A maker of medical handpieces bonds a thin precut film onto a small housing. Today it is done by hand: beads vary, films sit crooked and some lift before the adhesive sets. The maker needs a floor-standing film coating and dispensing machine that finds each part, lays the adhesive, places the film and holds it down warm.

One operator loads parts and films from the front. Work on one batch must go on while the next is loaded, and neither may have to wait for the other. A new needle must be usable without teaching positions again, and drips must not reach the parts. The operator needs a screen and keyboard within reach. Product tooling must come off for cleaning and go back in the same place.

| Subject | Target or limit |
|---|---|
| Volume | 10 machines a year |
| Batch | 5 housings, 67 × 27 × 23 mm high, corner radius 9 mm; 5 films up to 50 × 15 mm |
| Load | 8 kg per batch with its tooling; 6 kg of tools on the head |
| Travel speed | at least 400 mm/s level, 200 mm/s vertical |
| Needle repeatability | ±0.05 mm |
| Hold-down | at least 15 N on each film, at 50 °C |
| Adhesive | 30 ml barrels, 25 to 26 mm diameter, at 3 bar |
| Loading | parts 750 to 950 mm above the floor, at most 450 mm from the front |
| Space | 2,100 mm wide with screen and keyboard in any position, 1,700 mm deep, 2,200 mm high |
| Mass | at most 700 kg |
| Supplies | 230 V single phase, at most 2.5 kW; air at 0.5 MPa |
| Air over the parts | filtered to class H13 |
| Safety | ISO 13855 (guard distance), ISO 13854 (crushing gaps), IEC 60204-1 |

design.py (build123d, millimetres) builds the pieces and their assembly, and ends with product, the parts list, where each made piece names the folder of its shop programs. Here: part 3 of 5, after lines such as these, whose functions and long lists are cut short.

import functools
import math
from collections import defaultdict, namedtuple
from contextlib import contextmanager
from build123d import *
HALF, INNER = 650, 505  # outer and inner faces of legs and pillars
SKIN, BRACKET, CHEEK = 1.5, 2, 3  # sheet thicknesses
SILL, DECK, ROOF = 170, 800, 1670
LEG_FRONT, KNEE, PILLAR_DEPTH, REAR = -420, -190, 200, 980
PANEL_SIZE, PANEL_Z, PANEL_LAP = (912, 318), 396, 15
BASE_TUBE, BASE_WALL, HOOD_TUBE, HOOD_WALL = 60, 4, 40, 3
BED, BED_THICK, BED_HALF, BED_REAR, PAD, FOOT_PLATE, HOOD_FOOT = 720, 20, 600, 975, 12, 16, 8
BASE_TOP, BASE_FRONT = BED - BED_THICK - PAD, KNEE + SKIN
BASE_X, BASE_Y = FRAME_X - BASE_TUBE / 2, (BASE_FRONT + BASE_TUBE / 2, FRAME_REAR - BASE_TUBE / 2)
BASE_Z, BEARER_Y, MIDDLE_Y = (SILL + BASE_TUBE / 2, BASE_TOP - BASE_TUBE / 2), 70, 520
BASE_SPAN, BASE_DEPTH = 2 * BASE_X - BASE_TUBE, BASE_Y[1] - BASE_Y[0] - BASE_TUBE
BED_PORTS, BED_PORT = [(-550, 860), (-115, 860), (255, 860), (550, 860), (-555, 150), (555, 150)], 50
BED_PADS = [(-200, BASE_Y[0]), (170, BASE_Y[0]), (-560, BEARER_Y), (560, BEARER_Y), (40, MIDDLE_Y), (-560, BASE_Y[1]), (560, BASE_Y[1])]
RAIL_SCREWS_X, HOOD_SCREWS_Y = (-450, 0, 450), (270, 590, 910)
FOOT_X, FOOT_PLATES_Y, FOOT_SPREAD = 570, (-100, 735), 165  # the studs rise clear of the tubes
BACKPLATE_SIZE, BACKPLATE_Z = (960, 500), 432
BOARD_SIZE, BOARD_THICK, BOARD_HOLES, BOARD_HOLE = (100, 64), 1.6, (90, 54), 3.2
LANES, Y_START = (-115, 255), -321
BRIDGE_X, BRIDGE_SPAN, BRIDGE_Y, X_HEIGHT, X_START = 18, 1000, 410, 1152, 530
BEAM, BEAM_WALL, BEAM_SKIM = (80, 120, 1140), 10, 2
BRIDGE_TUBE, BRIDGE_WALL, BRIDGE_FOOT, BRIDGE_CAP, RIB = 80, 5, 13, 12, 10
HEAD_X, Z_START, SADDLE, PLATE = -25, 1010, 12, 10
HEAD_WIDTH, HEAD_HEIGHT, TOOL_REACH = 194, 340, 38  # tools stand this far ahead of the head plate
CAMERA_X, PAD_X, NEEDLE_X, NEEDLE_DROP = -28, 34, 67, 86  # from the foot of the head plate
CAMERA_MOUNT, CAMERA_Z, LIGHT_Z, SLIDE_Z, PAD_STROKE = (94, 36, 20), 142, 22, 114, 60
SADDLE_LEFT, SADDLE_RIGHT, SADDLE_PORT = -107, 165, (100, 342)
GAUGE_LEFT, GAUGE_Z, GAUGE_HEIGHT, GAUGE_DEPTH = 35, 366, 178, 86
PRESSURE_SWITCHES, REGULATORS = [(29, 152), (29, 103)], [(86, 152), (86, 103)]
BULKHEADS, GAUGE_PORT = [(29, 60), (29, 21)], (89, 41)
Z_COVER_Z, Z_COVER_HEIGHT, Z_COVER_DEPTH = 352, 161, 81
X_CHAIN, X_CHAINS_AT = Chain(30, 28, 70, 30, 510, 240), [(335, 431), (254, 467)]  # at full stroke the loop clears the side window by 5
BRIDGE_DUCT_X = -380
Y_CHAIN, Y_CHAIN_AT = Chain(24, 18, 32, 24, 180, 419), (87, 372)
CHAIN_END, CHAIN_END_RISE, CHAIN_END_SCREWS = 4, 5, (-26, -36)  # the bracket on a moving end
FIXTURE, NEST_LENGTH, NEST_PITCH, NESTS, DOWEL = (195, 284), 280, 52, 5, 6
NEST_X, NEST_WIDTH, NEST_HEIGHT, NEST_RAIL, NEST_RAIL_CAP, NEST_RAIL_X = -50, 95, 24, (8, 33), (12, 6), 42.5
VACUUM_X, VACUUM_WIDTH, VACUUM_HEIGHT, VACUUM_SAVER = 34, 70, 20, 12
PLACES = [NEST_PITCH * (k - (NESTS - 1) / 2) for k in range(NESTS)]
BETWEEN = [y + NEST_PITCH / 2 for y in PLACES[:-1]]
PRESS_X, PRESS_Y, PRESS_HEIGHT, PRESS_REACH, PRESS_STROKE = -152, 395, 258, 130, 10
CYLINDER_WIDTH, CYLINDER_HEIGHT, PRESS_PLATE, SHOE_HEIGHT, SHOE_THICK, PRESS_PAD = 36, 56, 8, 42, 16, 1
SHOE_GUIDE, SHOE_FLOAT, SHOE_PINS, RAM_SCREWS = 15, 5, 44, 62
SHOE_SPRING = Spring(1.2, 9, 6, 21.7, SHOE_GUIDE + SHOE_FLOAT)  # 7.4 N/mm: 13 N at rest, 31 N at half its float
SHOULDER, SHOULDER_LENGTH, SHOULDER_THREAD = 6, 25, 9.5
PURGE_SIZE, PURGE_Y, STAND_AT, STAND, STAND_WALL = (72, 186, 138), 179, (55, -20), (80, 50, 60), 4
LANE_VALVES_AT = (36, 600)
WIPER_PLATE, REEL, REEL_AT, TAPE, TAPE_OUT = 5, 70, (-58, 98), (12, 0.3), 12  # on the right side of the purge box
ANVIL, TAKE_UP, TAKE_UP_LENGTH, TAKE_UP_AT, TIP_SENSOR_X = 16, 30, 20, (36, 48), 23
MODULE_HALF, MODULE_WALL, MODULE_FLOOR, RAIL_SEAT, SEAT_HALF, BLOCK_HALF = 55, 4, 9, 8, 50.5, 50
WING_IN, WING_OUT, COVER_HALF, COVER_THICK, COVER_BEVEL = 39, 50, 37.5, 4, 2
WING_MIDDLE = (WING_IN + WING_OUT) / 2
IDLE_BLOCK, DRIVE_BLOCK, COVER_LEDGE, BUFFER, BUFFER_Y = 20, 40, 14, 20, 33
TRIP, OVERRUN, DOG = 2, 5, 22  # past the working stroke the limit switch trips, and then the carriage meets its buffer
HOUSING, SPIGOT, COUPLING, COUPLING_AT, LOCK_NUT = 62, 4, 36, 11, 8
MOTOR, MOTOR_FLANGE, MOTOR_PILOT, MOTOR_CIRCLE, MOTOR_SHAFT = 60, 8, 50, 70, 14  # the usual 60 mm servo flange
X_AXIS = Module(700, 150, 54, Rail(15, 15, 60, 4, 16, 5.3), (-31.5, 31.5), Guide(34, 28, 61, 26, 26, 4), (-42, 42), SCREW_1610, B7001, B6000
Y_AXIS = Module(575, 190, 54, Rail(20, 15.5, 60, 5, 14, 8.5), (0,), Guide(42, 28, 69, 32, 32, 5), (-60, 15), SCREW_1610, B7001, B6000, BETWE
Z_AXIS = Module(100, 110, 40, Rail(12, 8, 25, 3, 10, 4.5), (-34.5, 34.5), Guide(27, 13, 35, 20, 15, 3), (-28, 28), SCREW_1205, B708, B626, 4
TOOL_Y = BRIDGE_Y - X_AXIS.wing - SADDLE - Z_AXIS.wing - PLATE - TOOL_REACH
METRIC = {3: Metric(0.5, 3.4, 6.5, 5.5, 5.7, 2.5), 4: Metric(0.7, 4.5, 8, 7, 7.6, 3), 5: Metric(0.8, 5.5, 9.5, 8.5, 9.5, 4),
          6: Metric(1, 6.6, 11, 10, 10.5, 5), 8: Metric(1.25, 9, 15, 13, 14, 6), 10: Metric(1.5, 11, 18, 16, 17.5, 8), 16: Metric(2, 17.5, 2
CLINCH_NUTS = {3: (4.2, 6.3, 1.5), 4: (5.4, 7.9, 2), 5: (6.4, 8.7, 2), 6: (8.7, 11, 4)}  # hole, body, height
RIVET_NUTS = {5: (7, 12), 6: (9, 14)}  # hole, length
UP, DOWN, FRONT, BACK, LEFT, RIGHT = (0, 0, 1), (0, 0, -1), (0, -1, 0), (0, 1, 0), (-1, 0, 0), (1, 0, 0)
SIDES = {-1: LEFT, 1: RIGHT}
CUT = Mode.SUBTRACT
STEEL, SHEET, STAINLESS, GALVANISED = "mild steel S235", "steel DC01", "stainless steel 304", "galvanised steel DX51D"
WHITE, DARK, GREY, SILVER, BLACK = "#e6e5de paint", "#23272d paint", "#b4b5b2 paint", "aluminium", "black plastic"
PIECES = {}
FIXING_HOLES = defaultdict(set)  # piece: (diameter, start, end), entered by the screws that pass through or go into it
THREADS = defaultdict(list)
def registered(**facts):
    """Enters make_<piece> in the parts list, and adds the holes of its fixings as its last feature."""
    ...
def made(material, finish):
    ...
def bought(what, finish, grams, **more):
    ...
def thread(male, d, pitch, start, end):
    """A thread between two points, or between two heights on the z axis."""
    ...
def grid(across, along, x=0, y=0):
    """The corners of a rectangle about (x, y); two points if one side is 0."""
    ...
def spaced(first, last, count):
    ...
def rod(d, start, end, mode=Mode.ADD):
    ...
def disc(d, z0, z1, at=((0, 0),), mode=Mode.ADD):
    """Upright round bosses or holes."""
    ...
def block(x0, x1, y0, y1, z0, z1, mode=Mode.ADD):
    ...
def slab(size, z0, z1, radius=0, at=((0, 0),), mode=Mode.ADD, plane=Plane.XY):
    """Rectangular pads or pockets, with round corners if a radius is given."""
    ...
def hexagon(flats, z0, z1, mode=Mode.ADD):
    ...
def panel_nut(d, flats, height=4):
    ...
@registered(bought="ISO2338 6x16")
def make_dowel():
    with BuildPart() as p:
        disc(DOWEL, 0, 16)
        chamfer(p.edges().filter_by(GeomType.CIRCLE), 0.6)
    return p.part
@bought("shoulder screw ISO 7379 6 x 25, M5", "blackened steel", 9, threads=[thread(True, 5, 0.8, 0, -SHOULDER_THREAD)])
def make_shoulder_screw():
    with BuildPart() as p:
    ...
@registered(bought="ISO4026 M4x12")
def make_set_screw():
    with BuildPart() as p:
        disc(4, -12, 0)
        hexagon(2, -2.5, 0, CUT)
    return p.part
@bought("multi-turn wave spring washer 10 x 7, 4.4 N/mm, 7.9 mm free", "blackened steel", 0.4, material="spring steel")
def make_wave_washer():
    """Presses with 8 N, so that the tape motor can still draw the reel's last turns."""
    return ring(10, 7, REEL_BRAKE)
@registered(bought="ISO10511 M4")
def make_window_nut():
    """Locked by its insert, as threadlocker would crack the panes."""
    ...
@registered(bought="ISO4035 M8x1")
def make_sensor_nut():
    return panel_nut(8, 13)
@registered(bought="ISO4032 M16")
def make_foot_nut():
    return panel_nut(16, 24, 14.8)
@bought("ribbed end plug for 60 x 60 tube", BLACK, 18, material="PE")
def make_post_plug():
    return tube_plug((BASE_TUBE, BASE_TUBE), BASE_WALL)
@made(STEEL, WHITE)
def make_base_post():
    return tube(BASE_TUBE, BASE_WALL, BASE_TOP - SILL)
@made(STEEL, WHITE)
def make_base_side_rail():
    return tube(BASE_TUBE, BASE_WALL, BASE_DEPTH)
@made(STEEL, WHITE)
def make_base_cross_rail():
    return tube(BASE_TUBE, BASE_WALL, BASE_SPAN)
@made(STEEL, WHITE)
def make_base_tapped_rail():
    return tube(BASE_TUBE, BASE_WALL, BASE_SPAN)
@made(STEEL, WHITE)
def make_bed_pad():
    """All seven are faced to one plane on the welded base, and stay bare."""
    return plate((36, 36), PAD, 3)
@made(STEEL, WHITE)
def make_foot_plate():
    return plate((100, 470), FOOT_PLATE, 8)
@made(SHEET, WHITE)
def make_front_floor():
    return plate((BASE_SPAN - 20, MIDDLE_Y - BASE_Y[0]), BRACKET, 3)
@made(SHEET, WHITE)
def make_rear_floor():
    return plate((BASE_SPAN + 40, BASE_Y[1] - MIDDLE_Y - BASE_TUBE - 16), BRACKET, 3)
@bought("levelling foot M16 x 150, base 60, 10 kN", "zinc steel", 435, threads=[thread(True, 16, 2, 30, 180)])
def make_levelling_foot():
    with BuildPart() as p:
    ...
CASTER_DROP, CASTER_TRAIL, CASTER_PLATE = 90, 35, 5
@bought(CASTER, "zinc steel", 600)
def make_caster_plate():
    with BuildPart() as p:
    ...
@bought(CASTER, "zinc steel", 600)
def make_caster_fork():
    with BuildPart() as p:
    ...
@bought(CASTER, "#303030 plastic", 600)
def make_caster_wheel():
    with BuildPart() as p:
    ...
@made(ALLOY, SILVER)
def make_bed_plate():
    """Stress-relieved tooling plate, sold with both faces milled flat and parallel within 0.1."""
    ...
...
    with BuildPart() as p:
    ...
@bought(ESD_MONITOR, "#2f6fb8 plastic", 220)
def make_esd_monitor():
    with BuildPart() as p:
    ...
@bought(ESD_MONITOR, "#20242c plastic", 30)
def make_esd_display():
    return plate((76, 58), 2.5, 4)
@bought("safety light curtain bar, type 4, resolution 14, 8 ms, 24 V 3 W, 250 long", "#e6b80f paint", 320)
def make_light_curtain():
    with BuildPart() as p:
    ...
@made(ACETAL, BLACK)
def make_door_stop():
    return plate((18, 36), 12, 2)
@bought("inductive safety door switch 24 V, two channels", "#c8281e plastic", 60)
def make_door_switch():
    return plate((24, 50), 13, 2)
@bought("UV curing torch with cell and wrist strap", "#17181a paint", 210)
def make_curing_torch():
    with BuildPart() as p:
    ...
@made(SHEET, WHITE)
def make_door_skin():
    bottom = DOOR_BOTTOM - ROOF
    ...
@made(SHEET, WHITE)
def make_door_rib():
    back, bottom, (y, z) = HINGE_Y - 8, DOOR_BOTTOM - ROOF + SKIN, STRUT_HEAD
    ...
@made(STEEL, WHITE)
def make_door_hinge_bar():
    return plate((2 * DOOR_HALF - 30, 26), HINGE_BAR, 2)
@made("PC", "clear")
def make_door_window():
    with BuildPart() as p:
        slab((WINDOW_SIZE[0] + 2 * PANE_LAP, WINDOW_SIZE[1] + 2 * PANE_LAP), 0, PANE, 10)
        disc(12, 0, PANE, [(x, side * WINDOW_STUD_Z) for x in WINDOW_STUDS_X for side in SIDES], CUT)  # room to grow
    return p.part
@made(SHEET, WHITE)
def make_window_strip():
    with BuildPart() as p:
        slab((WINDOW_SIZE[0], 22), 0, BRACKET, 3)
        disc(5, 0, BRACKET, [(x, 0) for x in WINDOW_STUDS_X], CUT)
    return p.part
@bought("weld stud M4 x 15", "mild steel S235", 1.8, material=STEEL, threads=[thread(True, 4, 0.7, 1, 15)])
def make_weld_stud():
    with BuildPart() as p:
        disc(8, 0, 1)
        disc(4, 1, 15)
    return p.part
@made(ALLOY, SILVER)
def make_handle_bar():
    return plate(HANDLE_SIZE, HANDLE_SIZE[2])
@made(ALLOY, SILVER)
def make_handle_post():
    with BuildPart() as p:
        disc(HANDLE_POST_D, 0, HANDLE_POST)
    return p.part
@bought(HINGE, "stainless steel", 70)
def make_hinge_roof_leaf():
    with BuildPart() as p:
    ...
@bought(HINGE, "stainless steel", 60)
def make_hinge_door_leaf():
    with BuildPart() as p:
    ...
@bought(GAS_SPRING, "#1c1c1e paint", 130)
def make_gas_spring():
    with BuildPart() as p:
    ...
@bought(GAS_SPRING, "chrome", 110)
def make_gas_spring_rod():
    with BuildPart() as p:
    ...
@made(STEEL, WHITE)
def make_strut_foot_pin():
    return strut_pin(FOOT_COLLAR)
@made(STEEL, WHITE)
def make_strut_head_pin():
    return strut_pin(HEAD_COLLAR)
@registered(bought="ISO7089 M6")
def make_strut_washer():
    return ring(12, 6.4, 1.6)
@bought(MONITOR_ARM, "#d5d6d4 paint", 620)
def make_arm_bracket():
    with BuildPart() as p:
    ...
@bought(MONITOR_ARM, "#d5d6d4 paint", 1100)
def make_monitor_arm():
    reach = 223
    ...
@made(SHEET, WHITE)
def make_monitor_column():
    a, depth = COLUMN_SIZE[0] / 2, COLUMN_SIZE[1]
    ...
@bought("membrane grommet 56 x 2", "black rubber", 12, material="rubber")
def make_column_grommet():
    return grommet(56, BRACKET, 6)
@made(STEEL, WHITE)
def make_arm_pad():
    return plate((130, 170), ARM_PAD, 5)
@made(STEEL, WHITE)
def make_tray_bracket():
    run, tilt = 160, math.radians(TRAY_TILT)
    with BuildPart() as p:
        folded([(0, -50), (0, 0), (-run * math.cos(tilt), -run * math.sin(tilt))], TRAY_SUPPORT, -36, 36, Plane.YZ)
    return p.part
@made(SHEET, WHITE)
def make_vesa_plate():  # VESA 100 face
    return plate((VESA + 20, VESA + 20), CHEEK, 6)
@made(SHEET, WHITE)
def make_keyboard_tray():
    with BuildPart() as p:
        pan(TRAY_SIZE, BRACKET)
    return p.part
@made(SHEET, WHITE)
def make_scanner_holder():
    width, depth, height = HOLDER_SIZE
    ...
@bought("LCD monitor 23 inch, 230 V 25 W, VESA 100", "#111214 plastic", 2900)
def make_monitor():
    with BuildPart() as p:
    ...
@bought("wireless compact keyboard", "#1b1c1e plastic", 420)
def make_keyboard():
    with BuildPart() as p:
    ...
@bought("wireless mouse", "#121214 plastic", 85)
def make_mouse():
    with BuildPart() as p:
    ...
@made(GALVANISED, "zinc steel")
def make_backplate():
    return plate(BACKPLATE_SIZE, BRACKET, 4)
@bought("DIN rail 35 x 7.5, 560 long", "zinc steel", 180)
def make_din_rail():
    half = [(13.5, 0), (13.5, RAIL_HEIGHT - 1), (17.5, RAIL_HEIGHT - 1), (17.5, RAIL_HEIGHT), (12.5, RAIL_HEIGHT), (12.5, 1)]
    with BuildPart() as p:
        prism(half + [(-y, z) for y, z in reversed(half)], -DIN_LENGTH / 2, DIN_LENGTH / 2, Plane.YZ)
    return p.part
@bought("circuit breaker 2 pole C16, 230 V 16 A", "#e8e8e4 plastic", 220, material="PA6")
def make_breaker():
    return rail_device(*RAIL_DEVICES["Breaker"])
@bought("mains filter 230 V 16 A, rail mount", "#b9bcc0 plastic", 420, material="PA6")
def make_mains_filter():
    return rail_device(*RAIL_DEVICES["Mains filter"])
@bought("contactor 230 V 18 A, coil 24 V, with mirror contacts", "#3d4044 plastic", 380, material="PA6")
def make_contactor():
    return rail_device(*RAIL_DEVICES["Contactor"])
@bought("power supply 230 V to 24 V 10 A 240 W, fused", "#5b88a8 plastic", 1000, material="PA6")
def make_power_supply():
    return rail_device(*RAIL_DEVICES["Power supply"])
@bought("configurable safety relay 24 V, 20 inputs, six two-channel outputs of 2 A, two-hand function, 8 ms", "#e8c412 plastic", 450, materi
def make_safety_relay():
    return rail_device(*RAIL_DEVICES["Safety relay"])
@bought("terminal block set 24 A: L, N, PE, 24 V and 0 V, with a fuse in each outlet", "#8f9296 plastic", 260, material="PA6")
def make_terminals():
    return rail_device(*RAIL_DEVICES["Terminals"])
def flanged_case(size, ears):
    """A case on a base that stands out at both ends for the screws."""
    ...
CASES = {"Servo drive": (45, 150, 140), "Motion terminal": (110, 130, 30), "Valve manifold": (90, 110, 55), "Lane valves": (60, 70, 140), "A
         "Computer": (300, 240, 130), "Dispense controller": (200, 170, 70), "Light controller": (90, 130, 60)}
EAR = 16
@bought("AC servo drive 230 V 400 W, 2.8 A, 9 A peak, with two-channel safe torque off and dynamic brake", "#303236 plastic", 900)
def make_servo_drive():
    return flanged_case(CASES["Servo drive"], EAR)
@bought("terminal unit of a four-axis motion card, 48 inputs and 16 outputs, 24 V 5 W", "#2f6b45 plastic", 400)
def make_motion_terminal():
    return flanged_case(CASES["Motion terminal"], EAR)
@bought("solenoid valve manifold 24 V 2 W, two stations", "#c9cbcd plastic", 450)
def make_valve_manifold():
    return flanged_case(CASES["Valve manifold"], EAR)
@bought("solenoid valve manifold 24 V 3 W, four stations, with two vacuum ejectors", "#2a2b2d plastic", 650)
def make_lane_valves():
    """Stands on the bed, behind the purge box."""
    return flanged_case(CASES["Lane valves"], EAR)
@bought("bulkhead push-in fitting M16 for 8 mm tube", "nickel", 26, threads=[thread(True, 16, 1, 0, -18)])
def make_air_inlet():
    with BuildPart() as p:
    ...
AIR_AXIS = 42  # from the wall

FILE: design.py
@bought("air filter regulator with lockable shut-off valve, gauge and drain, 1 MPa, on its wall bracket", "#c9cbcd plastic", 520)
def make_air_service_unit():
    """Hangs outside, on the rear wall."""
    with BuildPart() as p:
        slab((56, 80), 0, 3, 3, [(0, 15)])
        slab((50, 50), 3, AIR_AXIS + 25, 4)
        rod(28, (0, 25, AIR_AXIS), (0, 70, AIR_AXIS))  # setting knob
        rod(40, (0, -105, AIR_AXIS), (0, -25, AIR_AXIS))  # bowl
        rod(12, (0, -125, AIR_AXIS), (0, -105, AIR_AXIS))  # drain
        disc(40, AIR_AXIS + 25, AIR_AXIS + 45)  # gauge
        slab((40, 40), AIR_AXIS - 20, AIR_AXIS + 20, 3, [(45, 0)])  # shut-off valve
        slab((12, 36), AIR_AXIS + 20, AIR_AXIS + 36, 3, [(45, 0)])
        for x in (-25, 53):
            rod(8, (x, 0, AIR_AXIS), (x + 12, 0, AIR_AXIS), CUT)
    return p.part


@bought("push-in air distributor, one inlet and four outlets", "#c9cbcd plastic", 140)
def make_air_distributor():
    return flanged_case(CASES["Air distributor"], EAR)


@bought("industrial computer 230 V 150 W with four-axis motion controller card", "#3a3c40 paint", 6000)
def make_computer():
    return flanged_case(CASES["Computer"], EAR)


@bought("dispense controller 24 V 15 W", "#d0d0cc paint", 1800)
def make_dispense_controller():
    return flanged_case(CASES["Dispense controller"], EAR)


@bought("LED light controller 24 V 20 W", "#3a3c40 paint", 450)
def make_light_controller():
    return flanged_case(CASES["Light controller"], EAR)


@made("FR4", "green")
def make_driver_board():
    """Four low-side switches: Z brake, valve manifold, work lamp and fans."""
    with BuildPart() as p:
        slab(BOARD_SIZE, 0, BOARD_THICK)
        disc(BOARD_HOLE, 0, BOARD_THICK, grid(*BOARD_HOLES), CUT)
    return p.part


@bought("hexagon spacer M3 x 10, male and female", "brass", 2, threads=[thread(True, 3, 0.5, 0, -5)])
def make_board_spacer():
    with BuildPart() as p:
        hexagon(5.5, 0, 10)
        disc(3, -5, 0)
    return p.part


@bought("earth terminal stud M5 with nuts and toothed washers", "brass", 8, threads=[thread(True, 5, 0.8, 0, -6)])
def make_earth_stud():
    with BuildPart() as p:
        hexagon(8, 0, 9)
        disc(5, -6, 14)
    return p.part


@bought("earthing weld stud M6 x 14 with contact flange", "copper", 5, material=STEEL, threads=[thread(True, 6, 1, 2, 14)])
def make_earth_weld_stud():
    """Capped while its piece is coated."""
    with BuildPart() as p:
        disc(14, 0, 2)
        disc(6, 2, 14)
    return p.part


@bought("ring cable lug M6 for 4 mm2, with toothed face", "tin", 2, material="copper")
def make_earth_lug():
    with BuildPart() as p:
        disc(12, 0, 1)
        block(0, 12, -2, 2, 0, 1)
        rod(5, (10, 0, 2), (20, 0, 2))
        disc(6.4, 0, 1, mode=CUT)
    return p.part


@registered(bought="ISO4032 M6")
def make_earth_nut():
    return panel_nut(6, 10, 5.2)


EARTH_WAYS = spaced(-45, 45, 10)


@bought("earth bar, brass, ten screw terminals for 6 mm2", "brass", 130, material="brass C360")
def make_earth_bar():
    with BuildPart() as p:
        slab((12, 130), 0, 3)
        slab((12, 104), 3, 14)
        disc(4, 8, 14, [(0, y) for y in EARTH_WAYS], CUT)
    return p.part


@bought("main switch 2 pole 230 V 20 A, 22 mm mount", "#c0181c plastic", 90, threads=[thread(True, 22, 1, 0, -14)])
def make_main_switch():
    with BuildPart() as p:
        slab((48, 48), 0, 5, 4)
        disc(38, 5, 14)
        slab((9, 42), 14, 28, 3)
        disc(22, -14, 0)
        disc(20, -45, -14)
    return p.part


@bought("cable gland M22 with strain relief clamp", BLACK, 14, threads=[thread(True, 22, 1, 0, -10)])
def make_mains_gland():
    with BuildPart() as p:
        hexagon(27, 0, 18)
        disc(22, -10, 24)
        disc(11, -10, 24, mode=CUT)
    return p.part


# ======================================================================== Fitting: places, fixings and order of assembly
AT = defaultdict(list)  # piece: the places of its copies
PLACE, BODY = {}, {}  # copy: its place, and what it moves with
JOINS, JOINTS, STOPS, COUPLES, LOOPS, SPRINGS, DRIVES, CABLES = [], [], [], [], [], [], [], []
REAMED_TOGETHER = set()
LUGS = {}  # earthed copy: the lug on its stud
THROTTLES = {}  # air cylinder: the fittings in its two ports
STEPS = [[]]  # the order, and above it the groups being built aside
STEP_OF, BENCH = {}, {}  # copy: the step that fits it, and the steps that prepare it


def facing(way, x=0, y=0, z=0):
    """A place whose z points that way, and whose y is up if it can be."""
    return Location(Plane((x, y, z), RIGHT if way[2] else Vector(UP).cross(Vector(way)), way))


def numbers(vector):
    return tuple(round(v, 8) + 0.0 for v in vector)


def point(place, x=0, y=0, z=0):
    return numbers((place * Pos(x, y, z)).position)


def heading(place, way=UP):
    return numbers((place * Pos(*way)).position - place.position)


def copy_of(name, place, body="frame"):
    AT[name].append(place)
    copy = f"{name}-{len(AT[name])}"
    PLACE[copy], BODY[copy] = place, body
    return copy


def order_step(copies, way, travel):
    """way: where the copies come from, or a list of moves from their place outward."""
    return {"put": copies, "path": way} if isinstance(way, list) else {"put": copies, "from": way, "travel": travel}


def step(copies, way, travel=60, **first):
    STEPS[-1].append({**order_step(copies, way, travel), **first})
    STEP_OF.update(dict.fromkeys(copies, (STEPS[-1], STEPS[-1][-1])))
    return copies


def put(name, place, way=None, travel=60, body="frame", **joins):
    """Fits one copy, along its own z unless told otherwise. Joins are given as weld=[copies], snap=[copies] and so on."""
    copy = copy_of(name, place, body)
    step([copy], way or heading(place), travel)
    JOINS.extend([copy, other, kind] for kind, others in joins.items() for other in others)
    return copy


@contextmanager
def aside(name, way, travel=100, **first):
    """What is fitted inside is built on the bench, and then goes on as one."""
    STEPS.append([])
    yield
    steps = STEPS.pop()
    STEPS[-1].append({"group": name, "steps": steps})
    step(["@" + name], way, travel, **first)


def bore(copy, d, face, top, bottom):
    """Enters a hole along the z of a place in the piece of that copy."""
    local = PLACE[copy].inverse() * face
    ends = point(local, z=top), point(local, z=bottom)
    holes = FIXING_HOLES[copy.rpartition("-")[0]]
    new = (d, *ends) not in holes and (d, *ends[::-1]) not in holes
    if new:
        holes.add((d, *ends))
    return ends if new else None

def tap(copy, d, face, engaged, wall=None, pitch=None):
    """A tapped hole: through a wall, or blind with a run-out and a drilled end."""
    pitch = pitch or METRIC[d].pitch
    depth = wall or math.ceil(engaged + 2 * pitch)
    if ends := bore(copy, d, face, 0, -depth):
        THREADS[copy.rpartition("-")[0]].append(thread(False, d, pitch, *ends))
        if not wall:
            bore(copy, round(d - pitch, 2), face, -depth, -depth - 2 * pitch)


def welded():
    """Ends a weldment: its rivet nuts are set from here on, once it is coated."""
    for copy, (steps, _) in STEP_OF.items():
        if steps is STEPS[-1] and is_tube(copy):
            STEP_OF[copy] = steps, steps[-1]


def is_tube(copy):
    return copy.rpartition("-")[0].endswith(("rail", "post"))


def set_nuts(host, d, spots, wall, then=None):
    """Threads for a wall thinner than the screw: rivet nuts in a tube, or clinch nuts that are pressed into a sheet on the bench."""
    steps, entry = STEP_OF[host]
    if is_tube(host):
        name, hole, join, places = f"Rivet nut M{d}", RIVET_NUTS[d][0], "crimp", spots
        PIECES[name] = {"bought": f"knurled rivet nut M{d}, flush head", "finish": "zinc steel", "material": STEEL, "grams": d - 3}
        THREADS[name] = [thread(False, d, METRIC[d].pitch, -4, -RIVET_NUTS[d][1])]
        at, way = steps.index(entry) + 1, [heading(spots[0], (0, 0, 16)), *then] if then else heading(spots[0])
    else:
        name, hole, join, places = f"Clinch nut M{d}", CLINCH_NUTS[d][0], "press", [spot * facing(DOWN, z=-wall) for spot in spots]
        PIECES[name] = {"bought": f"CLINCH M{d}"}  # stainless sheet takes the hardened stainless kind, of the same sizes
        if host not in BENCH:
            BENCH[host], entry["put"] = [{"put": [host]}], [f"@{host} with nuts"]
            steps.insert(steps.index(entry), {"group": f"{host} with nuts", "steps": BENCH[host]})
        steps, at, way = BENCH[host], 1, heading(places[0])
    nuts = [copy_of(name, place, BODY[host]) for place in places]
    steps.insert(at, order_step(nuts, way, 16))
    for nut, spot in zip(nuts, spots):
        bore(host, hole, spot, 0, -wall)
        JOINS.append([nut, host, join])


def nearest(copies, place):
    """Of tubes or pads, the one whose own z axis passes closest."""
    return min(copies, key=lambda c: math.hypot(*point(PLACE[c].inverse() * place)[:2]))


def screws(kind, d, length, face, points, through, into, grip, wall=None, sunk=0, clear=None, then=None):
    """A set of screws with their holes. face: the tapped surface; grip: from there to the heads; sunk: depth of the counterbores;
    then: further moves on their way out. All go in with medium threadlocker."""
    name = f"{kind} screw M{d}x{length}"
    PIECES[name] = {"bought": f"{'ISO4762' if kind == 'Cap' else 'ISO7380'} M{d}x{length}"}
    copies, thin = [], defaultdict(list)
    for x, y in points:
        spot = face * Pos(x, y)
        tapped = into if isinstance(into, str) else nearest(into, spot)
        if wall and wall < d:
            thin[tapped].append(spot)
        else:
            tap(tapped, d, spot, length - grip, wall)
        for copy in through:
            bore(copy, clear or METRIC[d].clear, spot, grip, 0)
        if sunk:
            bore(through[0], METRIC[d].counterbore, spot, grip + sunk, grip)
        copies.append(copy_of(name, spot * Pos(0, 0, grip), BODY[tapped]))
    for host, spots in thin.items():
        set_nuts(host, d, spots, wall, then)
    out = length + sunk + 2
    step(copies, [heading(face, (0, 0, out)), *then] if then else heading(face), out)


def screw_in(name, d, face, into, engaged, wall=None, way=None):
    """A part with a threaded stud of its own."""
    if wall and wall < d:
        set_nuts(into, d, [face], wall)
    else:
        tap(into, d, face, engaged, wall)
    return put(name, face, way, engaged + 4, BODY[into])


def dowels(face, points, upper, t, lower, wall, sunk=0, then=None):
    """Pins two pieces once they are aligned and screwed down; the holes are reamed through both. sunk: depth of the way for reamer and drift."""
    pins = []
    for x, y in points:
        spot = face * Pos(x, y)
        bore(upper, DOWEL, spot, t, 0)
        bore(lower, DOWEL, spot, 0, -wall)
        if sunk:
            bore(upper, DOWEL + 2, spot, t + sunk, t)
        pins.append(copy_of("Dowel", spot * Pos(0, 0, -8), BODY[lower]))
        JOINS.extend([pins[-1], copy, "press"] for copy in (upper, lower))
    REAMED_TOGETHER.add((upper.rpartition("-")[0], lower.rpartition("-")[0]))
    out = t + sunk + 10
    step(pins, [heading(face, (0, 0, out)), *then] if then else heading(face), out)


def earth_stud(host, face):
    return put("Earth weld stud", face, travel=20, body=BODY[host], weld=[host])


def earth_lug(host, stud):
    LUGS[host] = put("Earth lug", PLACE[stud] * Pos(0, 0, 2), travel=20, body=BODY[host])
    put("Earth nut", PLACE[stud] * Pos(0, 0, 3), travel=20, body=BODY[host])


def panel_mount(name, nut, face, t, body="frame"):
    """A device put through a panel from the front, with its nut from behind."""
    device = put(name, face, body=body)
    put(nut, face * facing(DOWN, z=-t), travel=42, body=body)
    return device


def joint(name, kind, on, moves, at, axis, **more):
    JOINTS.append({"name": name, "type": kind, "on": on, "moves": moves, "at": at, "axis": axis, **more})


def lengthwise(side, x, y, z):
    """A tube from front to back, with its x outward."""
    return Location(Plane((side * x, y, z), SIDES[side], BACK))


def crosswise(span, y, z):
    return facing(RIGHT, -span / 2, y, z)


def fit_base():
    posts, side_rails, cross_rails = {}, {}, {}
    for side in SIDES:
        posts[side, 0] = put("Base post", Location(Plane((side * BASE_X, BASE_Y[0], SILL), SIDES[side], UP)), SIDES[side],
                             weld=list(cross_rails.values()))
        if side < 0:
            for z in BASE_Z:
                cross_rails[BASE_Y[0], z] = put("Base cross rail", crosswise(BASE_SPAN, BASE_Y[0], z) * Rot(0, 0, 180), FRONT, weld=[posts[side, 0]])
    for side in SIDES:
        for z in BASE_Z:
            side_rails[side, z] = put("Base side rail", lengthwise(side, BASE_X, BASE_Y[0] + BASE_TUBE / 2, z), BACK, weld=[posts[side, 0]])
        posts[side, 1] = put("Base post", Location(Plane((side * BASE_X, BASE_Y[1], SILL), SIDES[side], UP)), BACK,
                             weld=[side_rails[side, z] for z in BASE_Z])
    low, high = BASE_Z
    cross_rails[BEARER_Y, high] = put("Base cross rail", crosswise(BASE_SPAN, BEARER_Y, high), UP, 80, weld=[side_rails[s, high] for s in SIDES])
    for z, way in ((low, DOWN), (high, UP)):
        cross_rails[MIDDLE_Y, z] = put("Base tapped rail", crosswise(BASE_SPAN, MIDDLE_Y, z), way, 80, weld=[side_rails[s, z] for s in SIDES])
        cross_rails[BASE_Y[1], z] = put("Base tapped rail", crosswise(BASE_SPAN, BASE_Y[1], z), BACK, 80, weld=[posts[s, 1] for s in SIDES])
    pads = [put("Bed pad", Pos(x, y, BASE_TOP), weld=[cross_rails[y, high]]) for x, y in BED_PADS]
    plates = {(side, end): put("Foot plate", Pos(side * FOOT_X, y, SILL) * Rot(0, 0, 180 * end) * facing(DOWN),
                               weld=[side_rails[side, low], cross_rails[BASE_Y[end], low]]) for side in SIDES for end, y in enumerate(FOOT_PLATES_Y)}
    put("Front floor", Pos(0, (BASE_Y[0] + MIDDLE_Y) / 2, SILL + BASE_TUBE), [(0, 0, 6), (0, -750, 0)], weld=[cross_rails[BASE_Y[0], low], cross_rails[MIDDLE_Y, low]])
    put("Rear floor", Pos(0, (BASE_Y[1] + MIDDLE_Y) / 2 + 6, SILL + BASE_TUBE), RIGHT, 1300, weld=[side_rails[s, low] for s in SIDES])
    put("Knee wall", facing(FRONT, 0, KNEE, PANEL_Z), weld=[cross_rails[BASE_Y[0], z] for z in BASE_Z])
    stud = earth_stud(cross_rails[MIDDLE_Y, high], facing(BACK, -530, MIDDLE_Y + BASE_TUBE / 2, high))
    welded()
    earth_lug(cross_rails[MIDDLE_Y, high], stud)
    for number, foot_plate in enumerate(plates.values(), 1):
        under = PLACE[foot_plate] * Pos(0, 0, FOOT_PLATE)
        x, y, _ = point(under, 0, FOOT_SPREAD)
        tap(foot_plate, 16, under * Pos(0, FOOT_SPREAD), FOOT_PLATE, FOOT_PLATE)
        with aside(f"foot {number}", DOWN):
            put("Levelling foot", Pos(x, y, 0))
            put("Foot nut", under * Pos(0, FOOT_SPREAD), UP)
        caster, fork, wheel = Pos(*point(under, 0, -FOOT_SPREAD)), f"caster fork {number}", f"caster wheel {number}"
        axle = caster * Pos(0, -CASTER_TRAIL, -CASTER_DROP)
        top, *_ = step([copy_of("Caster plate", caster), copy_of("Caster fork", caster, fork), copy_of("Caster wheel", axle, wheel)], DOWN)
        screws("Cap", 8, 16, under, grid(72, 106, y=-FOOT_SPREAD), [top], foot_plate, CASTER_PLATE, FOOT_PLATE)
        joint(f"caster {number} swivel", "hinge", "frame", fork, point(caster, z=-15), UP)
        joint(f"caster {number}", "hinge", fork, wheel, point(axle), RIGHT)
    for side in SIDES:
        put("Post plug", Pos(side * BASE_X, BASE_Y[0], BASE_TOP), press=[posts[side, 0]])
    face = BACKPLATE_FACE * Pos(0, 0, -BRACKET)
    backplate = put("Backplate", face, [(0, 5, 0), (0, 0, 560)])
    for z in BASE_Z:
        screws("Button", 5, 16, face, [(x, z - BACKPLATE_Z) for x in RAIL_SCREWS_X], [backplate], cross_rails[MIDDLE_Y, z], BRACKET, BASE_WALL,
               clear=7, then=[(0, 0, -BASE_TUBE)])
    bed = put("Bed plate", Pos(0, 0, BED))
    screws("Cap", 10, 30, Pos(0, 0, BED - BED_THICK), BED_PADS, [bed], pads, BED_THICK, PAD, clear=12)
    for x, y in BED_PORTS:
        put("Bed grommet", Pos(x, y, BED), snap=[bed])
    return bed, side_rails, cross_rails


def fit_module(axis, m, place, host, wall, fixing, position, positive, moves):
    """Builds a screw module on its host. fixing: the screws' kind, size, length, places along and spread across;
    position: of the carriage from the idle end; positive: 1 if the axis counts toward the motor."""
    own, shared = axis[0], "Z" if m is Z_AXIS else "Main"
    fixed, turns = BODY[host], f"{axis} screw"
    up, onward, backward, sideways = (heading(place, way) for way in (UP, RIGHT, LEFT, BACK))
    middle = m.first + position

    def on_axis(x):
        return place * facing(RIGHT, x, 0, m.axis)

    base = put(f"{own} base", place, body=fixed)
    *screw, rows, spread = fixing
    screws(*screw, place, [spot for x in rows for spot in grid(0, spread, x)], [base], host, MODULE_FLOOR if spread < 2 * m.rib[1] else RAIL_SEAT, wall)
    dowels(place, [(x, sum(m.rib) / 2) for x in (80, m.length - 100)], base, MODULE_FLOOR, host, wall)
    count = int((m.rail_length - 12) // m.rail.pitch)
    guides = []
    for y in m.rails:
        seat = place * Pos(IDLE_BLOCK + 5 + m.rail_length / 2, y, RAIL_SEAT)
        rail = put(f"{own} rail", seat, travel=90, body=fixed)
        screws("Cap", m.rail.screw, m.rail.screw_length, seat, [(m.rail.pitch * (k - count / 2), 0) for k in range(count + 1)],
               [rail], base, m.rail.height - m.rail.sunk, RAIL_SEAT, m.rail.sunk)
        for x in reversed(m.guides):
            guides.append(put(f"{own} guide block", place * Pos(middle + x, y, RAIL_SEAT), backward, middle + x + 50, moves))
    slide = put(f"{own} carriage", place * Pos(middle, 0, m.axis), body=moves)
    grip = 30 - m.guide.screw  # one diameter, short of the bottom of the block's holes
    for guide in guides:
        screws("Cap", m.guide.screw, 30, PLACE[guide] * Pos(0, 0, m.guide.height), grid(m.guide.along, m.guide.across),
               [slide], guide, grip, sunk=m.wing - m.seat - grip)
    nut_face = on_axis(middle + m.carriage / 2)
    shaft, nut = step([copy_of(f"{own} ball screw", on_axis(0), turns), copy_of(f"{own} ball nut", nut_face, moves)], onward, m.length)
    screws("Cap", m.screw.screw, 20 if m.screw.screw > 4 else 16, nut_face, grid(*[m.screw.circle / math.sqrt(2)] * 2), [nut], slide, m.screw.flange_thick)

    ends, buffers = [], []
    for name, x, inner, way, inward in ((f"{shared} idle block", 0, IDLE_BLOCK, backward, RIGHT), (f"{shared} drive block", m.length, m.length - DRIVE_BLOCK, onward, LEFT)):
        with aside(f"{axis} {name.partition(' ')[2]}", way):
            ends.append(put(name, place * Pos(x, 0, m.axis), body=fixed))
            face, behind = place * facing(inward, inner, BUFFER_Y, m.axis), ends[-1]
            if m.spacer and not x:
                behind = screw_in("Buffer spacer", 5, face, behind, 8)
                face = face * Pos(0, 0, m.spacer)
            buffers.append(screw_in("Buffer", 5, face, behind, 8))
        # Four screws keep the drive block's whole seat pressed at peak thrust, and its dowels take the shear
        seat, rise = place * Pos((x + inner) / 2, 0, RAIL_SEAT), m.wing - RAIL_SEAT
        screws("Cap", 5, 50, seat, grid(26 if x else 0, 87), [ends[-1]], base, 43, RAIL_SEAT, rise - 43)
        dowels(seat, grid(0, 87 if x else 42), ends[-1], 12, base, RAIL_SEAT, rise - 12)
    for name, x, way in (("fixed", m.length - SPIGOT - m.fixed.width, onward), ("idle", 3, backward)):  # H7 seats; the idle one floats
        step([copy_of(f"{shared} {name} bearing outer", on_axis(x), fixed), copy_of(f"{shared} {name} bearing inner", on_axis(x), turns)], way)
    put(f"{shared} circlip", on_axis(3 - m.screw.clip), backward, body=turns, snap=[shaft])
    put(f"{shared} dust cap", on_axis(0), backward, body=fixed, press=ends[:1])
    put(f"{shared} bearing shim", on_axis(m.length - SPIGOT), body=fixed)
    put(f"{shared} lock nut", on_axis(m.length - SPIGOT), body=turns)
    housing = put(f"{shared} coupling housing", on_axis(m.length), body=fixed)
    clutch = put(f"{shared} coupling", on_axis(m.length + COUPLING_AT), body=turns, clamp=[shaft])
    motor, rotor = step([copy_of(f"{shared} servo motor", on_axis(m.length + HOUSING), fixed), copy_of(f"{shared} servo rotor", on_axis(m.length + HOUSING), turns)], onward)
    JOINS.append([clutch, rotor, "clamp"])
    screws("Cap", 5, 80, on_axis(m.length), grid(*[MOTOR_CIRCLE / math.sqrt(2)] * 2), [motor, housing], ends[1], HOUSING + MOTOR_FLANGE)

    dog_face = place * facing(BACK, middle, WING_OUT, m.wall + 6.5)
    screws("Cap", 3, 20, dog_face, grid(12, 0), [put("Switch dog", dog_face, up, body=moves)], slide, 15)
    switches = []
    for x in (m.first - DOG / 2 - TRIP, m.first + m.stroke - 16, m.first + m.stroke + DOG / 2 + TRIP):  # limit, home, limit
        face = place * facing(BACK, x, MODULE_HALF, m.wall)
        switches.append(put("Axis switch", face, sideways, 20, fixed))
        screws("Cap", 3, 16, face, [(0, -19)], switches[-1:], base, 12, MODULE_WALL)
    cover = put(f"{own} cover", place * Pos(0, 0, m.wall), body=fixed)
    for end, x in zip(ends, (IDLE_BLOCK / 2, m.length - DRIVE_BLOCK + 6)):
        screws("Button", 4, 10, place * Pos(x, 0, m.wall), grid(0, 60), [cover], end, COVER_THICK)

    limits = [-positive * (position + OVERRUN), positive * (m.stroke - position + OVERRUN)]
    joint(axis, "slide", fixed, moves, point(on_axis(middle)), onward if positive > 0 else backward, range=sorted(limits))
    joint(turns, "hinge", fixed, turns, point(on_axis(m.length)), onward)
    STOPS.extend({"joint": axis, "at": at, "between": [slide, buffer]} for at, buffer in zip(limits, buffers))
    COUPLES.append({"follows": turns, "drive": axis, "ratio": -positive * 360 / m.screw.lead, "between": [shaft, nut], "unit": True})
    thrust = round(2 * math.pi * (640 if m is Z_AXIS else 1270) * 0.9 / m.screw.lead)  # rated motor torque through a screw of 90%
    overload = 2 if m is Z_AXIS else 3  # the drive's torque limit; Z's is set for its small bearings
    rpm = min(3000, 1.51e8 * (m.screw.d - 2.8) / (m.length - 107) ** 2)  # the motor's, or 80% of the screw's whirling speed
    DRIVES.append({"joint": axis, "by": [motor, rotor], "rated": thrust, "peak": overload * thrust, "speed": round(rpm / 60 * m.screw.lead), "brake": m is Z_AXIS})
    return Fitted(slide, place * Pos(middle, 0, m.wing), motor, switches, m)


Fitted = namedtuple("Fitted", "carriage wings motor switches module")


def fit_on_wings(name, place, axis, t):
    """A plate slips over two dowels that are pressed into the carriage, and takes four screws."""
    body = BODY[axis.carriage]
    pins = [axis.wings * Pos(x, side * WING_MIDDLE) for x, side in zip(axis.module.dowels, SIDES)]
    for pin in pins:
        bore(axis.carriage, DOWEL, pin, 0, -10)
        bore(axis.carriage, DOWEL - 0.2, pin, -10, -12)
        put("Dowel", pin * Pos(0, 0, -9), body=body, press=[axis.carriage])
    copy = put(name, place, body=body)
    for pin in pins:
        bore(copy, DOWEL + 0.03, pin, t, 0)
    screws("Cap", 6, 16, axis.wings, grid(2 * axis.module.wing_screws, 2 * WING_MIDDLE), [copy], axis.carriage, t - 6.2, sunk=6.2)
    return copy


def fit_chain_end(name, c, chain, host, t, way):
    seat = PLACE[chain] * Pos(-c.upper, 0, 2 * c.radius + c.height + CHAIN_END_RISE)
    bracket = put(name, seat, way, 60, BODY[host])
    kind, length, grip = ("Cap", 10, 6) if t > 6 else ("Button", 8, t)
    screws(kind, 4, length, seat, [(x, 0) for x in CHAIN_END_SCREWS], [host], bracket, grip, CHAIN_END, t - grip)


def fit_lane(number, x, bed):
    shuttle, place = f"shuttle {number}", Location(Plane((x, Y_START, BED), BACK, UP))
    axis = fit_module(f"Y{number}", Y_AXIS, place, bed, BED_THICK, ("Cap", 6, 20, spaced(50, Y_AXIS.length - 70, 3), 76), 0, 1, shuttle)
    face = place * facing(FRONT, 210, -MODULE_HALF, Y_AXIS.wing - 15)
    screws("Cap", 3, 16, face, grid(36, 0, y=-4), [put("Zone switch", face, travel=20)], f"Y base-{number}", 12, MODULE_WALL)
    behind, (near, far) = place * Pos(Y_AXIS.length + 2, 0), MOTOR_COVER
    screws("Button", 5, 12, behind, grid(150, far - near + 21, 105, (near + far) / 2), [put("Y motor cover", behind, travel=100)], bed, SKIN, clear=6.5)
    face = Location(Plane((x + Y_CHAIN_AT[0], Y_CHAIN_AT[1], BED), BACK, UP))
    chain = put("Y drag chain", face, travel=100)
    screws("Button", 5, 12, face, grid(12, 0, -Y_CHAIN.lower - 15), [chain], bed, 2.5)

    table = Pos(*point(axis.wings))
    fixture = fit_on_wings("Fixture plate", table, axis, PLATE)  # its dowels are staggered, so that it fits one way round
    fit_chain_end("Y chain end", Y_CHAIN, chain, fixture, PLATE, FRONT)
    top = table * Pos(NEST_X, 0, PLATE)
    nest = put("Nest row", top, body=shuttle)
    screws("Cap", 5, 25, top, grid(50, NEST_LENGTH - 22), [nest], fixture, 16, PLATE, NEST_HEIGHT - 16)
    for side in SIDES:
        edge = top * Pos(side * NEST_RAIL_X, 0, NEST_HEIGHT)
        screws("Cap", 3, 40, edge, [(0, y) for y in (BETWEEN[0] - NEST_PITCH, *BETWEEN, BETWEEN[-1] + NEST_PITCH)],
               [put("Nest rail", edge, body=shuttle)], nest, NEST_RAIL[1])
    top = table * Pos(VACUUM_X, 0, PLATE)
    with aside(f"vacuum block {number}", UP):
        vacuum, fittings = put("Vacuum block", top, body=shuttle), []
        for y in PLACES:
            port = top * facing(RIGHT, VACUUM_WIDTH / 2, y, VACUUM_HEIGHT / 2)
            screw_in("Vacuum saver", 5, port, vacuum, 4)
            fittings.append(put("Vacuum elbow" if y == PLACES[0] else "Vacuum tee", port * Pos(0, 0, VACUUM_SAVER), travel=8, body=shuttle))
    spots = [(-16, y) for y in BETWEEN] + [(WING_MIDDLE - VACUUM_X, y) for y in BETWEEN[1:-1]]  # the second row lies in line with the key holes
    screws("Cap", 3, 20, top, spots, [vacuum], fixture, 13, PLATE, VACUUM_HEIGHT - 13, 3.8)
    return axis, fittings


def fit_shoe(place, carrier, guide):
    """place: under the press plate, over the shoe's middle."""
    ram_body, body = BODY[carrier], f"shoe {len(AT['Press shoe']) + 1}"
    top = place * Pos(0, 0, -SHOE_SPRING.fitted)
    spring = put("Shoe spring", top, DOWN, 30, ram_body)
    with aside(body, DOWN):
        shoe = put("Press shoe", top * facing(FRONT), body=body)
        put("Press pad", top * facing(DOWN, z=-SHOE_HEIGHT), body=body, glue=[shoe])  # silicone adhesive
        put("Press heater", top * facing(BACK, 0, SHOE_THICK / 2, 17 - SHOE_HEIGHT), body=body, glue=[shoe])
    for spot in grid(SHOE_PINS, 0):
        bore(carrier, METRIC[SHOULDER].clear, top * Pos(*spot), SHOULDER_LENGTH, SHOE_SPRING.fitted)
        bore(carrier, METRIC[SHOULDER].counterbore, top * Pos(*spot), SHOE_SPRING.fitted + PRESS_PLATE, SHOULDER_LENGTH)
        tap(shoe, 5, top * Pos(*spot), SHOULDER_THREAD)
        pin = put("Shoulder screw", top * Pos(*spot), travel=45, body=body)
    name = f"{body} float"
    joint(name, "slide", ram_body, body, point(top), UP, range=[0, SHOE_FLOAT])
    STOPS.extend([{"joint": name, "at": 0, "between": [pin, carrier]}, {"joint": name, "at": SHOE_FLOAT, "between": [shoe, guide]}])
    SPRINGS.append({"copy": spring, "from": [ram_body, point(place)], "to": [body, point(top)]})


def fit_press(number, x, bed):
    ram_body, foot = f"press ram {number}", Pos(x + PRESS_X, PRESS_Y, BED)
    hanger = Pos(x + NEST_X, PRESS_Y, BED + PRESS_HEIGHT)
    platen = hanger * Pos(0, 0, -CYLINDER_HEIGHT)
    with aside(f"press station {number}", UP, 300):
        carrier = put("Press plate", platen, body=ram_body)
        under = platen * Pos(0, 0, -PRESS_PLATE)
        guide = put("Shoe guide", under, DOWN, body=ram_body)
        screws("Cap", 4, 16, under * facing(DOWN), grid(SHOE_PINS, 2 * BETWEEN[-1]), [guide], carrier, 9, PRESS_PLATE, SHOE_GUIDE - 9)
        face = under * facing(DOWN, -58)
        screws("Cap", 3, 20, face, grid(0, NEST_LENGTH - 40), [put("Heater terminals", face, body=ram_body)], carrier, 12, PRESS_PLATE)
        for y in PLACES:
            fit_shoe(under * Pos(0, y), carrier, guide)
        case, ram = step([copy_of("Press cylinder", hanger), copy_of("Press ram", hanger, ram_body)], UP)
        screws("Cap", 5, 16, platen * facing(DOWN), grid(0, RAM_SCREWS), [carrier], ram, PRESS_PLATE, 10)
        THROTTLES[case] = [screw_in("Air fitting", 5, hanger * facing(RIGHT, CYLINDER_WIDTH / 2, 0, z) * Rot(0, 0, 90), case, 4) for z in PRESS_PORTS]
        top = put("Press top", foot * Pos((PRESS_REACH - PLATE) / 2, 0, PRESS_HEIGHT))
        screws("Cap", 5, 20, hanger, grid(20, 68), [top], case, PLATE)
        upright = put("Press upright", foot * facing(RIGHT), LEFT)
        screws("Cap", 5, 20, foot * Pos(0, 0, PRESS_HEIGHT), grid(0, 180), [top], upright, PLATE)
        for side in SIDES:
            corner = foot * Pos(PLATE / 2, side * (NEST_LENGTH / 2 - 8), PRESS_HEIGHT)
            gusset = put("Press gusset", corner * facing(FRONT), (0, side, 0))
            screws("Cap", 5, 20, corner, [(70, 0)], [top], gusset, PLATE)
            screws("Cap", 5, 20, corner * facing(LEFT), [(0, -38)], [upright], gusset, PLATE)
        seat = foot * Pos(PLATE / 2, 12 - NEST_LENGTH / 2, 133)
        holder = put("Sensor holder", seat, FRONT)
        screws("Cap", 3, 16, seat * facing(LEFT), grid(10, 0), [upright], holder, PLATE)
        tap(holder, 8, seat * Pos(20, 0, 8), 16, 16, pitch=1)  # IEC 60947-5-2
        put("Part sensor", seat * Pos(20, 0, 8), DOWN, 45)
        put("Sensor nut", seat * Pos(20, 0, 8), [(0, 0, 24), (0, -80, 0)])
    screws("Cap", 6, 35, foot * facing(DOWN), [(0, y) for y in (-70, 20, 110)], [bed], upright, BED_THICK, then=[(0, 0, -100)])
    name = f"press {number}"
    joint(name, "slide", "frame", ram_body, point(platen), DOWN, range=[0, PRESS_STROKE])
    STOPS.extend({"joint": name, "at": at, "between": [ram, case]} for at in (0, PRESS_STROKE))
    DRIVES.append({"joint": name, "by": [case, ram], "rated": 118, "peak": 157, "speed": 100})


def fit_wiper(side):
    """A gear motor draws the tape from its braked reel over an anvil, on which the needle is dabbed."""
    hub, winder = PLACE[side] * Pos(*REEL_AT), PLACE[side] * Pos(*TAKE_UP_AT, -WIPER_PLATE)
    motor, shaft = step([copy_of("Tape motor", winder), copy_of("Tape motor shaft", winder, "take-up")], [(-24, 0, 0), (0, 0, -100)])
    bore(side, 13, winder, WIPER_PLATE, 0)
    screws("Button", 3, 8, winder, grid(31, 0), [side], motor, WIPER_PLATE)
    drum = put("Take up drum", winder * Pos(0, 0, WIPER_PLATE + 3), body="take-up")
    flat = winder * facing(RIGHT, TAKE_UP / 2, 0, WIPER_PLATE + TAPE_OUT)
    tap(drum, 4, flat, 12, TAKE_UP / 2 - 2)
    put("Set screw", flat * Pos(0, 0, -0.5), travel=16, body="take-up")
    screw_in("Wiping anvil", 5, PLACE[side] * Pos(*ANVIL_AT), side, WIPER_PLATE, WIPER_PLATE)
    reel = put("Wiping reel", hub, body="tape reel")
    washer = put("Wave washer", hub * Pos(0, 0, REEL_HUB))
    tap(side, 5, hub, WIPER_PLATE, WIPER_PLATE)
    put("Shoulder screw", hub, travel=40)
    tape = copy_of("Wiping tape", PLACE[side])
    STEPS[-1].append({"put": [tape], "in_place": "threaded"})
    joint("tape feed", "hinge", "frame", "take-up", point(winder), LEFT)
    joint("tape reel", "hinge", "frame", "tape reel", point(hub), LEFT, holds_by=[washer, reel])
    DRIVES.append({"joint": "tape feed", "by": [motor, shaft], "rated": 0.3, "peak": 0.6, "speed": 180})


def fit_purge_station(bed):
    place = Pos(*LANE_VALVES_AT, BED)
    screws("Button", 5, 12, place, grid(0, CASES["Lane valves"][1] + EAR), [put("Lane valves", place)], bed, 3)
    place = Pos(HEAD_X + NEEDLE_X, PURGE_Y, BED)
    with aside("purge box", UP, 300):
        box = put("Purge box", place)
        put("Purge box side", place * facing(RIGHT, CHEEK - PURGE_SIZE[0] / 2), LEFT, weld=[box])
        side = put("Wiper plate", place * facing(RIGHT, PURGE_SIZE[0] / 2), weld=[box])
        eye = place * Pos(TIP_SENSOR_X, TOOL_Y - PURGE_Y, PURGE_SIZE[2] - SKIN - 0.5)
        sensor = put("Tip sensor", eye, DOWN, PURGE_SIZE[2])
        screws("Cap", 3, 10, eye * facing(RIGHT, PURGE_SIZE[0] / 2 - WIPER_PLATE - TIP_SENSOR_X, 0, -8), grid(32, 0), [side], sensor, WIPER_PLATE)
        put("Roof grommet", place * facing(BACK, 0, PURGE_SIZE[1] / 2, PURGE_LEAD_Z), snap=[box])
        fit_wiper(side)
    screws("Button", 5, 12, place, grid(44, PURGE_SIZE[1] + 21), [box], bed, SKIN, clear=6.5)
    put("Purge cup", Pos(HEAD_X + NEEDLE_X, TOOL_Y, BED + PURGE_SIZE[2]), rests=[box])
    place = Pos(*STAND_AT, BED)
    stand = put("Calibration stand", place * facing(FRONT, 0, STAND[2] / 2, STAND[1] / 2), UP)
    for spot in grid(54, 0):
        bore(stand, 9, place * Pos(*spot), STAND[1], STAND[1] - STAND_WALL)  # way for screw and key
    screws("Button", 4, 12, place, grid(54, 0), [stand], bed, STAND_WALL, then=[(0, 0, STAND[1])])
    top = place * Pos(0, 0, STAND[1])
    screws("Cap", 3, 6, top, grid(0, 40), [put("Calibration plate", top)], stand, 2.5, STAND_WALL, 3.5)


def fit_bridge(bed):
    y, over, milled = BRIDGE_Y + BEAM[0] / 2 - BEAM_SKIM, X_HEIGHT + BEAM[1] / 2, BEAM_WALL - BEAM_SKIM
    feet, caps = [], []
    for side in SIDES:
        place = Pos(BRIDGE_X + side * BRIDGE_SPAN / 2, y, BED)
        with aside(f"bridge column {len(caps) + 1}", UP):
            foot = put("Column foot", place)
            column = put("Bridge column", place * Pos(0, 0, BRIDGE_FOOT) * Rot(0, 0, -90), weld=[foot])
            for turn in range(0, 360, 90):
                put("Column rib", place * Rot(0, 0, turn) * facing(FRONT, BRIDGE_TUBE / 2, 0, BRIDGE_FOOT), UP, weld=[foot, column])
            caps.append(put("Column cap", place * Pos(0, 0, BRIDGE_FOOT + COLUMN_LENGTH), weld=[column]))
        screws("Cap", 10, 30, place, grid(124, 124), [foot], bed, BRIDGE_FOOT, BED_THICK, clear=12)
        feet.append(foot)
    beam = put("Bridge beam", facing(RIGHT, BRIDGE_X - BEAM[2] / 2, y, X_HEIGHT), UP)
    for side in SIDES:
        put("Beam plug", facing(SIDES[side], BRIDGE_X + side * BEAM[2] / 2, y, X_HEIGHT), press=[beam])
    for cap in caps:
        face = facing(DOWN, PLACE[cap].position.X, y, BEAM_UNDER)
        screws("Cap", 8, 20, face, grid(114, 40), [cap], beam, BRIDGE_CAP, milled)
        dowels(face, grid(114, 0), cap, BRIDGE_CAP, beam, milled, then=[(0, 0, -20), (0, -200, 0)])
    axis = fit_module("X", X_AXIS, Location(Plane((X_START, BRIDGE_Y, X_HEIGHT), LEFT, FRONT)), beam, milled, ("Button", 5, 16, [50, *spaced(110, 910, 9)], 90),
                      X_START - HEAD_X - X_AXIS.first, -1, "saddle")
    for foot in feet:  # once X is clocked square to the lanes
        dowels(PLACE[foot], [(62, -30), (-62, 30)], foot, BRIDGE_FOOT, bed, BED_THICK, then=[(0, 0, 100), (0, 200, 0)])
    trough = put("Chain trough", Pos(BRIDGE_X, y, over))
    for x, chain_y in X_CHAINS_AT:
        chain = put("X drag chain", Pos(x, chain_y, over + SKIN))
        screws("Button", 5, 12, Pos(x, chain_y, over), grid(12, 0, -X_CHAIN.lower - 15), [chain, trough], beam, SKIN + 2.5, BEAM_WALL)
    place = Pos(BRIDGE_DUCT_X, X_CHAINS_AT[0][1], over) * Rot(0, 0, 90)
    screws("Button", 5, 12, place, grid(0, 290), [put("Bridge duct", place * Pos(0, 0, SKIN)), trough], beam, SKIN + 2, BEAM_WALL)
    screws("Button", 5, 10, Pos(BRIDGE_X + BEAM[2] / 2 - 15, y, over), grid(0, 36), [trough], beam, SKIN, BEAM_WALL)
    return axis


SADDLE_FACE = facing(FRONT, HEAD_X, BRIDGE_Y - X_AXIS.wing - SADDLE, Z_START)
HEAD_FACE = SADDLE_FACE * Pos(0, 0, Z_AXIS.wing + PLATE)
GAUGE_FACE = SADDLE_FACE * Pos(GAUGE_LEFT, GAUGE_Z, GAUGE_DEPTH)
CHAIN_FLOOR = X_HEIGHT + BEAM[1] / 2 + SKIN


def fit_saddle(x_axis):
    saddle = fit_on_wings("Saddle", SADDLE_FACE, x_axis, SADDLE)
    z_axis = fit_module("Z", Z_AXIS, SADDLE_FACE * Rot(0, 0, 90), saddle, SADDLE, ("Cap", 6, 20, spaced(50, Z_AXIS.length - 70, 3), 20), Z_AXIS.stroke, 1, "head")
    back = Pos(HEAD_X + 98, BRIDGE_Y - X_AXIS.wing, CHAIN_FLOOR + 2 * X_CHAIN.radius + X_CHAIN.height + CHAIN_END_RISE)
    bracket = put("Chain bracket", back, UP, 200, "saddle")
    screws("Cap", 5, 14, back * facing(BACK), grid(140, 0, 20, 18), [bracket], saddle, CHEEK, SADDLE)
    for n in (1, 2):
        fit_chain_end("X chain end", X_CHAIN, f"X drag chain-{n}", bracket, CHEEK, LEFT)
    place = SADDLE_FACE * Pos(0, Z_COVER_Z)
    cover = put("Z motor cover", place, body="saddle", travel=120)
    screws("Button", 4, 10, SADDLE_FACE * Pos(SADDLE_LEFT, 430, -SADDLE / 2) * Rot(0, -90, 0), grid(0, 110), [cover], saddle, BRACKET)
    face = place * Pos(-3, 38, Z_COVER_DEPTH)
    screws("Button", 3, 8, face, grid(49, 0), [put("Sensor amplifier", face, body="saddle")], cover, 4, BRACKET)
    with aside("gauge panel", FRONT, 120):
        panel = put("Gauge panel", GAUGE_FACE, body="saddle")
        for spot in PRESSURE_SWITCHES:
            put("Pressure switch", GAUGE_FACE * Pos(*spot), body="saddle", snap=[panel])
        for spot in REGULATORS:
            put("Regulator", GAUGE_FACE * Pos(*spot), BACK, 130, "saddle")
            put("Large panel nut", GAUGE_FACE * Pos(*spot), body="saddle")
        for spot in BULKHEADS:
            panel_mount("Bulkhead fitting", "Bulkhead nut", GAUGE_FACE * Pos(*spot), BRACKET, "saddle")
        put("Head grommet", GAUGE_FACE * Pos(*GAUGE_PORT), body="saddle", snap=[panel])
    screws("Button", 4, 10, SADDLE_FACE * Pos(SADDLE_RIGHT, 435, -SADDLE / 2) * Rot(0, 90, 0), grid(0, 100), [panel], saddle, BRACKET)
    return z_axis


def fit_head(z_axis):
    head = fit_on_wings("Head plate", HEAD_FACE, z_axis, PLATE)
    for spot in grid(156, 0, y=193) + grid(0, 22, 86, 132):  # for cable clips
        tap(head, 4, HEAD_FACE * Pos(*spot), PLATE, PLATE)
    for y in range(CAMERA_Z + 30, CAMERA_Z + 151, 15):  # further heights for the camera
        for side in SIDES:
            if abs(y - Z_AXIS.first - Z_AXIS.stroke - Z_AXIS.wing_screws) > 9:
                tap(head, 4, HEAD_FACE * Pos(CAMERA_X + side * 25, y), PLATE, PLATE)
    face = HEAD_FACE * Pos(CAMERA_X, LIGHT_Z)
    with aside("ring light", FRONT):
        bracket = put("Light bracket", face, body="head")
        under = face * Pos(0, 0, TOOL_REACH) * Rot(90, 0, 0)
        screws("Button", 3, 8, under * facing(DOWN), grid(36, 36), [bracket], put("Ring light", under, body="head"), BRACKET)
    screws("Button", 4, 10, face, grid(36, 0, y=17), [bracket], head, BRACKET, PLATE)
    face = HEAD_FACE * Pos(CAMERA_X, CAMERA_Z)
    mount = put("Camera mount", face, body="head")
    camera = put("Camera", face * Pos(0, 0, CAMERA_MOUNT[2]), body="head")
    screws("Cap", 4, 30, face, grid(50, 0, y=-8), [camera, mount], head, CAMERA_MOUNT[2] + 4, PLATE)
    shroud = put("Camera shroud", face, body="head", travel=90)
    for side in SIDES:
        screws("Button", 3, 6, face * Pos(side * CAMERA_MOUNT[0] / 2, 0, 11) * Rot(0, side * 90, 0), grid(0, 22), [shroud], mount, SKIN)
    edge = facing(LEFT, *point(HEAD_FACE, -HEAD_WIDTH / 2, 85, -PLATE / 2))
    screws("Cap", 3, 30, edge, grid(0, 40), [put("Height sensor", edge, body="head")], head, 22)

    face = HEAD_FACE * Pos(PAD_X, SLIDE_Z)
    case, table = step([copy_of("Pad slide", face, "head"), copy_of("Pad slide table", face, "pad")], FRONT)
    screws("Cap", 3, 25, face, grid(11, 0, y=46), [case], head, 20, PLATE)
    seat = face * Pos(0, -20, 30)
    holder = put("Pad holder", seat, body="pad")
    screws("Cap", 3, 20, seat, grid(0, 24), [holder], table, 16, 5.95)
    screw_in("Film pad", 5, seat * Pos(0, -PAD_HOLDER, 8) * Rot(90, 0, 0), holder, 6)
    screw_in("Pad ejector", 5, seat * Pos(0, 22 - PAD_HOLDER, 16) * Rot(0, 0, 90), holder, 4)
    THROTTLES[case] = [put("Air fitting", face * Pos(10, y, 10) * Rot(0, 90, 0) * Rot(0, 0, turn), travel=8, body="head")
                       for y, turn in zip(SLIDE_PORTS, (90, 0))]  # the lower needle points forward, the upper one up
    joint("film pad", "slide", "head", "pad", point(face), DOWN, range=[0, PAD_STROKE])
    STOPS.extend({"joint": "film pad", "at": at, "between": [table, case]} for at in (0, PAD_STROKE))
    DRIVES.append({"joint": "film pad", "by": [case, table], "rated": 33, "peak": 39, "speed": 200})

    face = HEAD_FACE * Pos(NEEDLE_X, 0)
    mount, seat = put("Valve mount", face, body="head"), TOOL_REACH - VALVE / 2
    screws("Cap", 5, 25, face, grid(0, 22, y=48), [mount], head, 17, PLATE, MOUNT_WEB - 17)
    upright = Pos(*point(face, z=TOOL_REACH))
    valve = put("Dispensing valve", upright, FRONT, body="head")
    screws("Cap", 3, 35, face * Pos(0, 0, seat), grid(17, 0, y=10), [valve], mount, VALVE)
    screw_in("Vacuum elbow", 5, face * Pos(0, -10, seat + VALVE) * Rot(0, 0, 90), valve, 4)
    face *= Pos(0, sum(COLLAR_Y) / 2, TOOL_REACH + COLLAR_HALF)
    screws("Cap", 3, 20, face, grid(28, 0), [put("Shot valve", face, body="head")], mount, SHOT_VALVE[2] - 3, sunk=3)
    put("Syringe", upright * Pos(0, 0, VALVE_TOP), travel=100, body="head")
    put("Needle", upright * facing(DOWN, z=VALVE_BOTTOM), travel=12, body="head")


BACKPLATE_FACE = facing(BACK, 0, MIDDLE_Y + BASE_TUBE / 2 + BRACKET, BACKPLATE_Z)
CABINET_FLOOR = SILL + BASE_TUBE + BRACKET


def fit_case(name, face, host):
    case = put(name, face, travel=40)
    width, length, _ = CASES[name]
    screws("Button", 4, 8, face, grid(width - 30 if width > 100 else 0, length + EAR), [case], host, 3, BRACKET, then=[heading(face, (0, 0, 170)), (2 * HALF, 0, 0)])
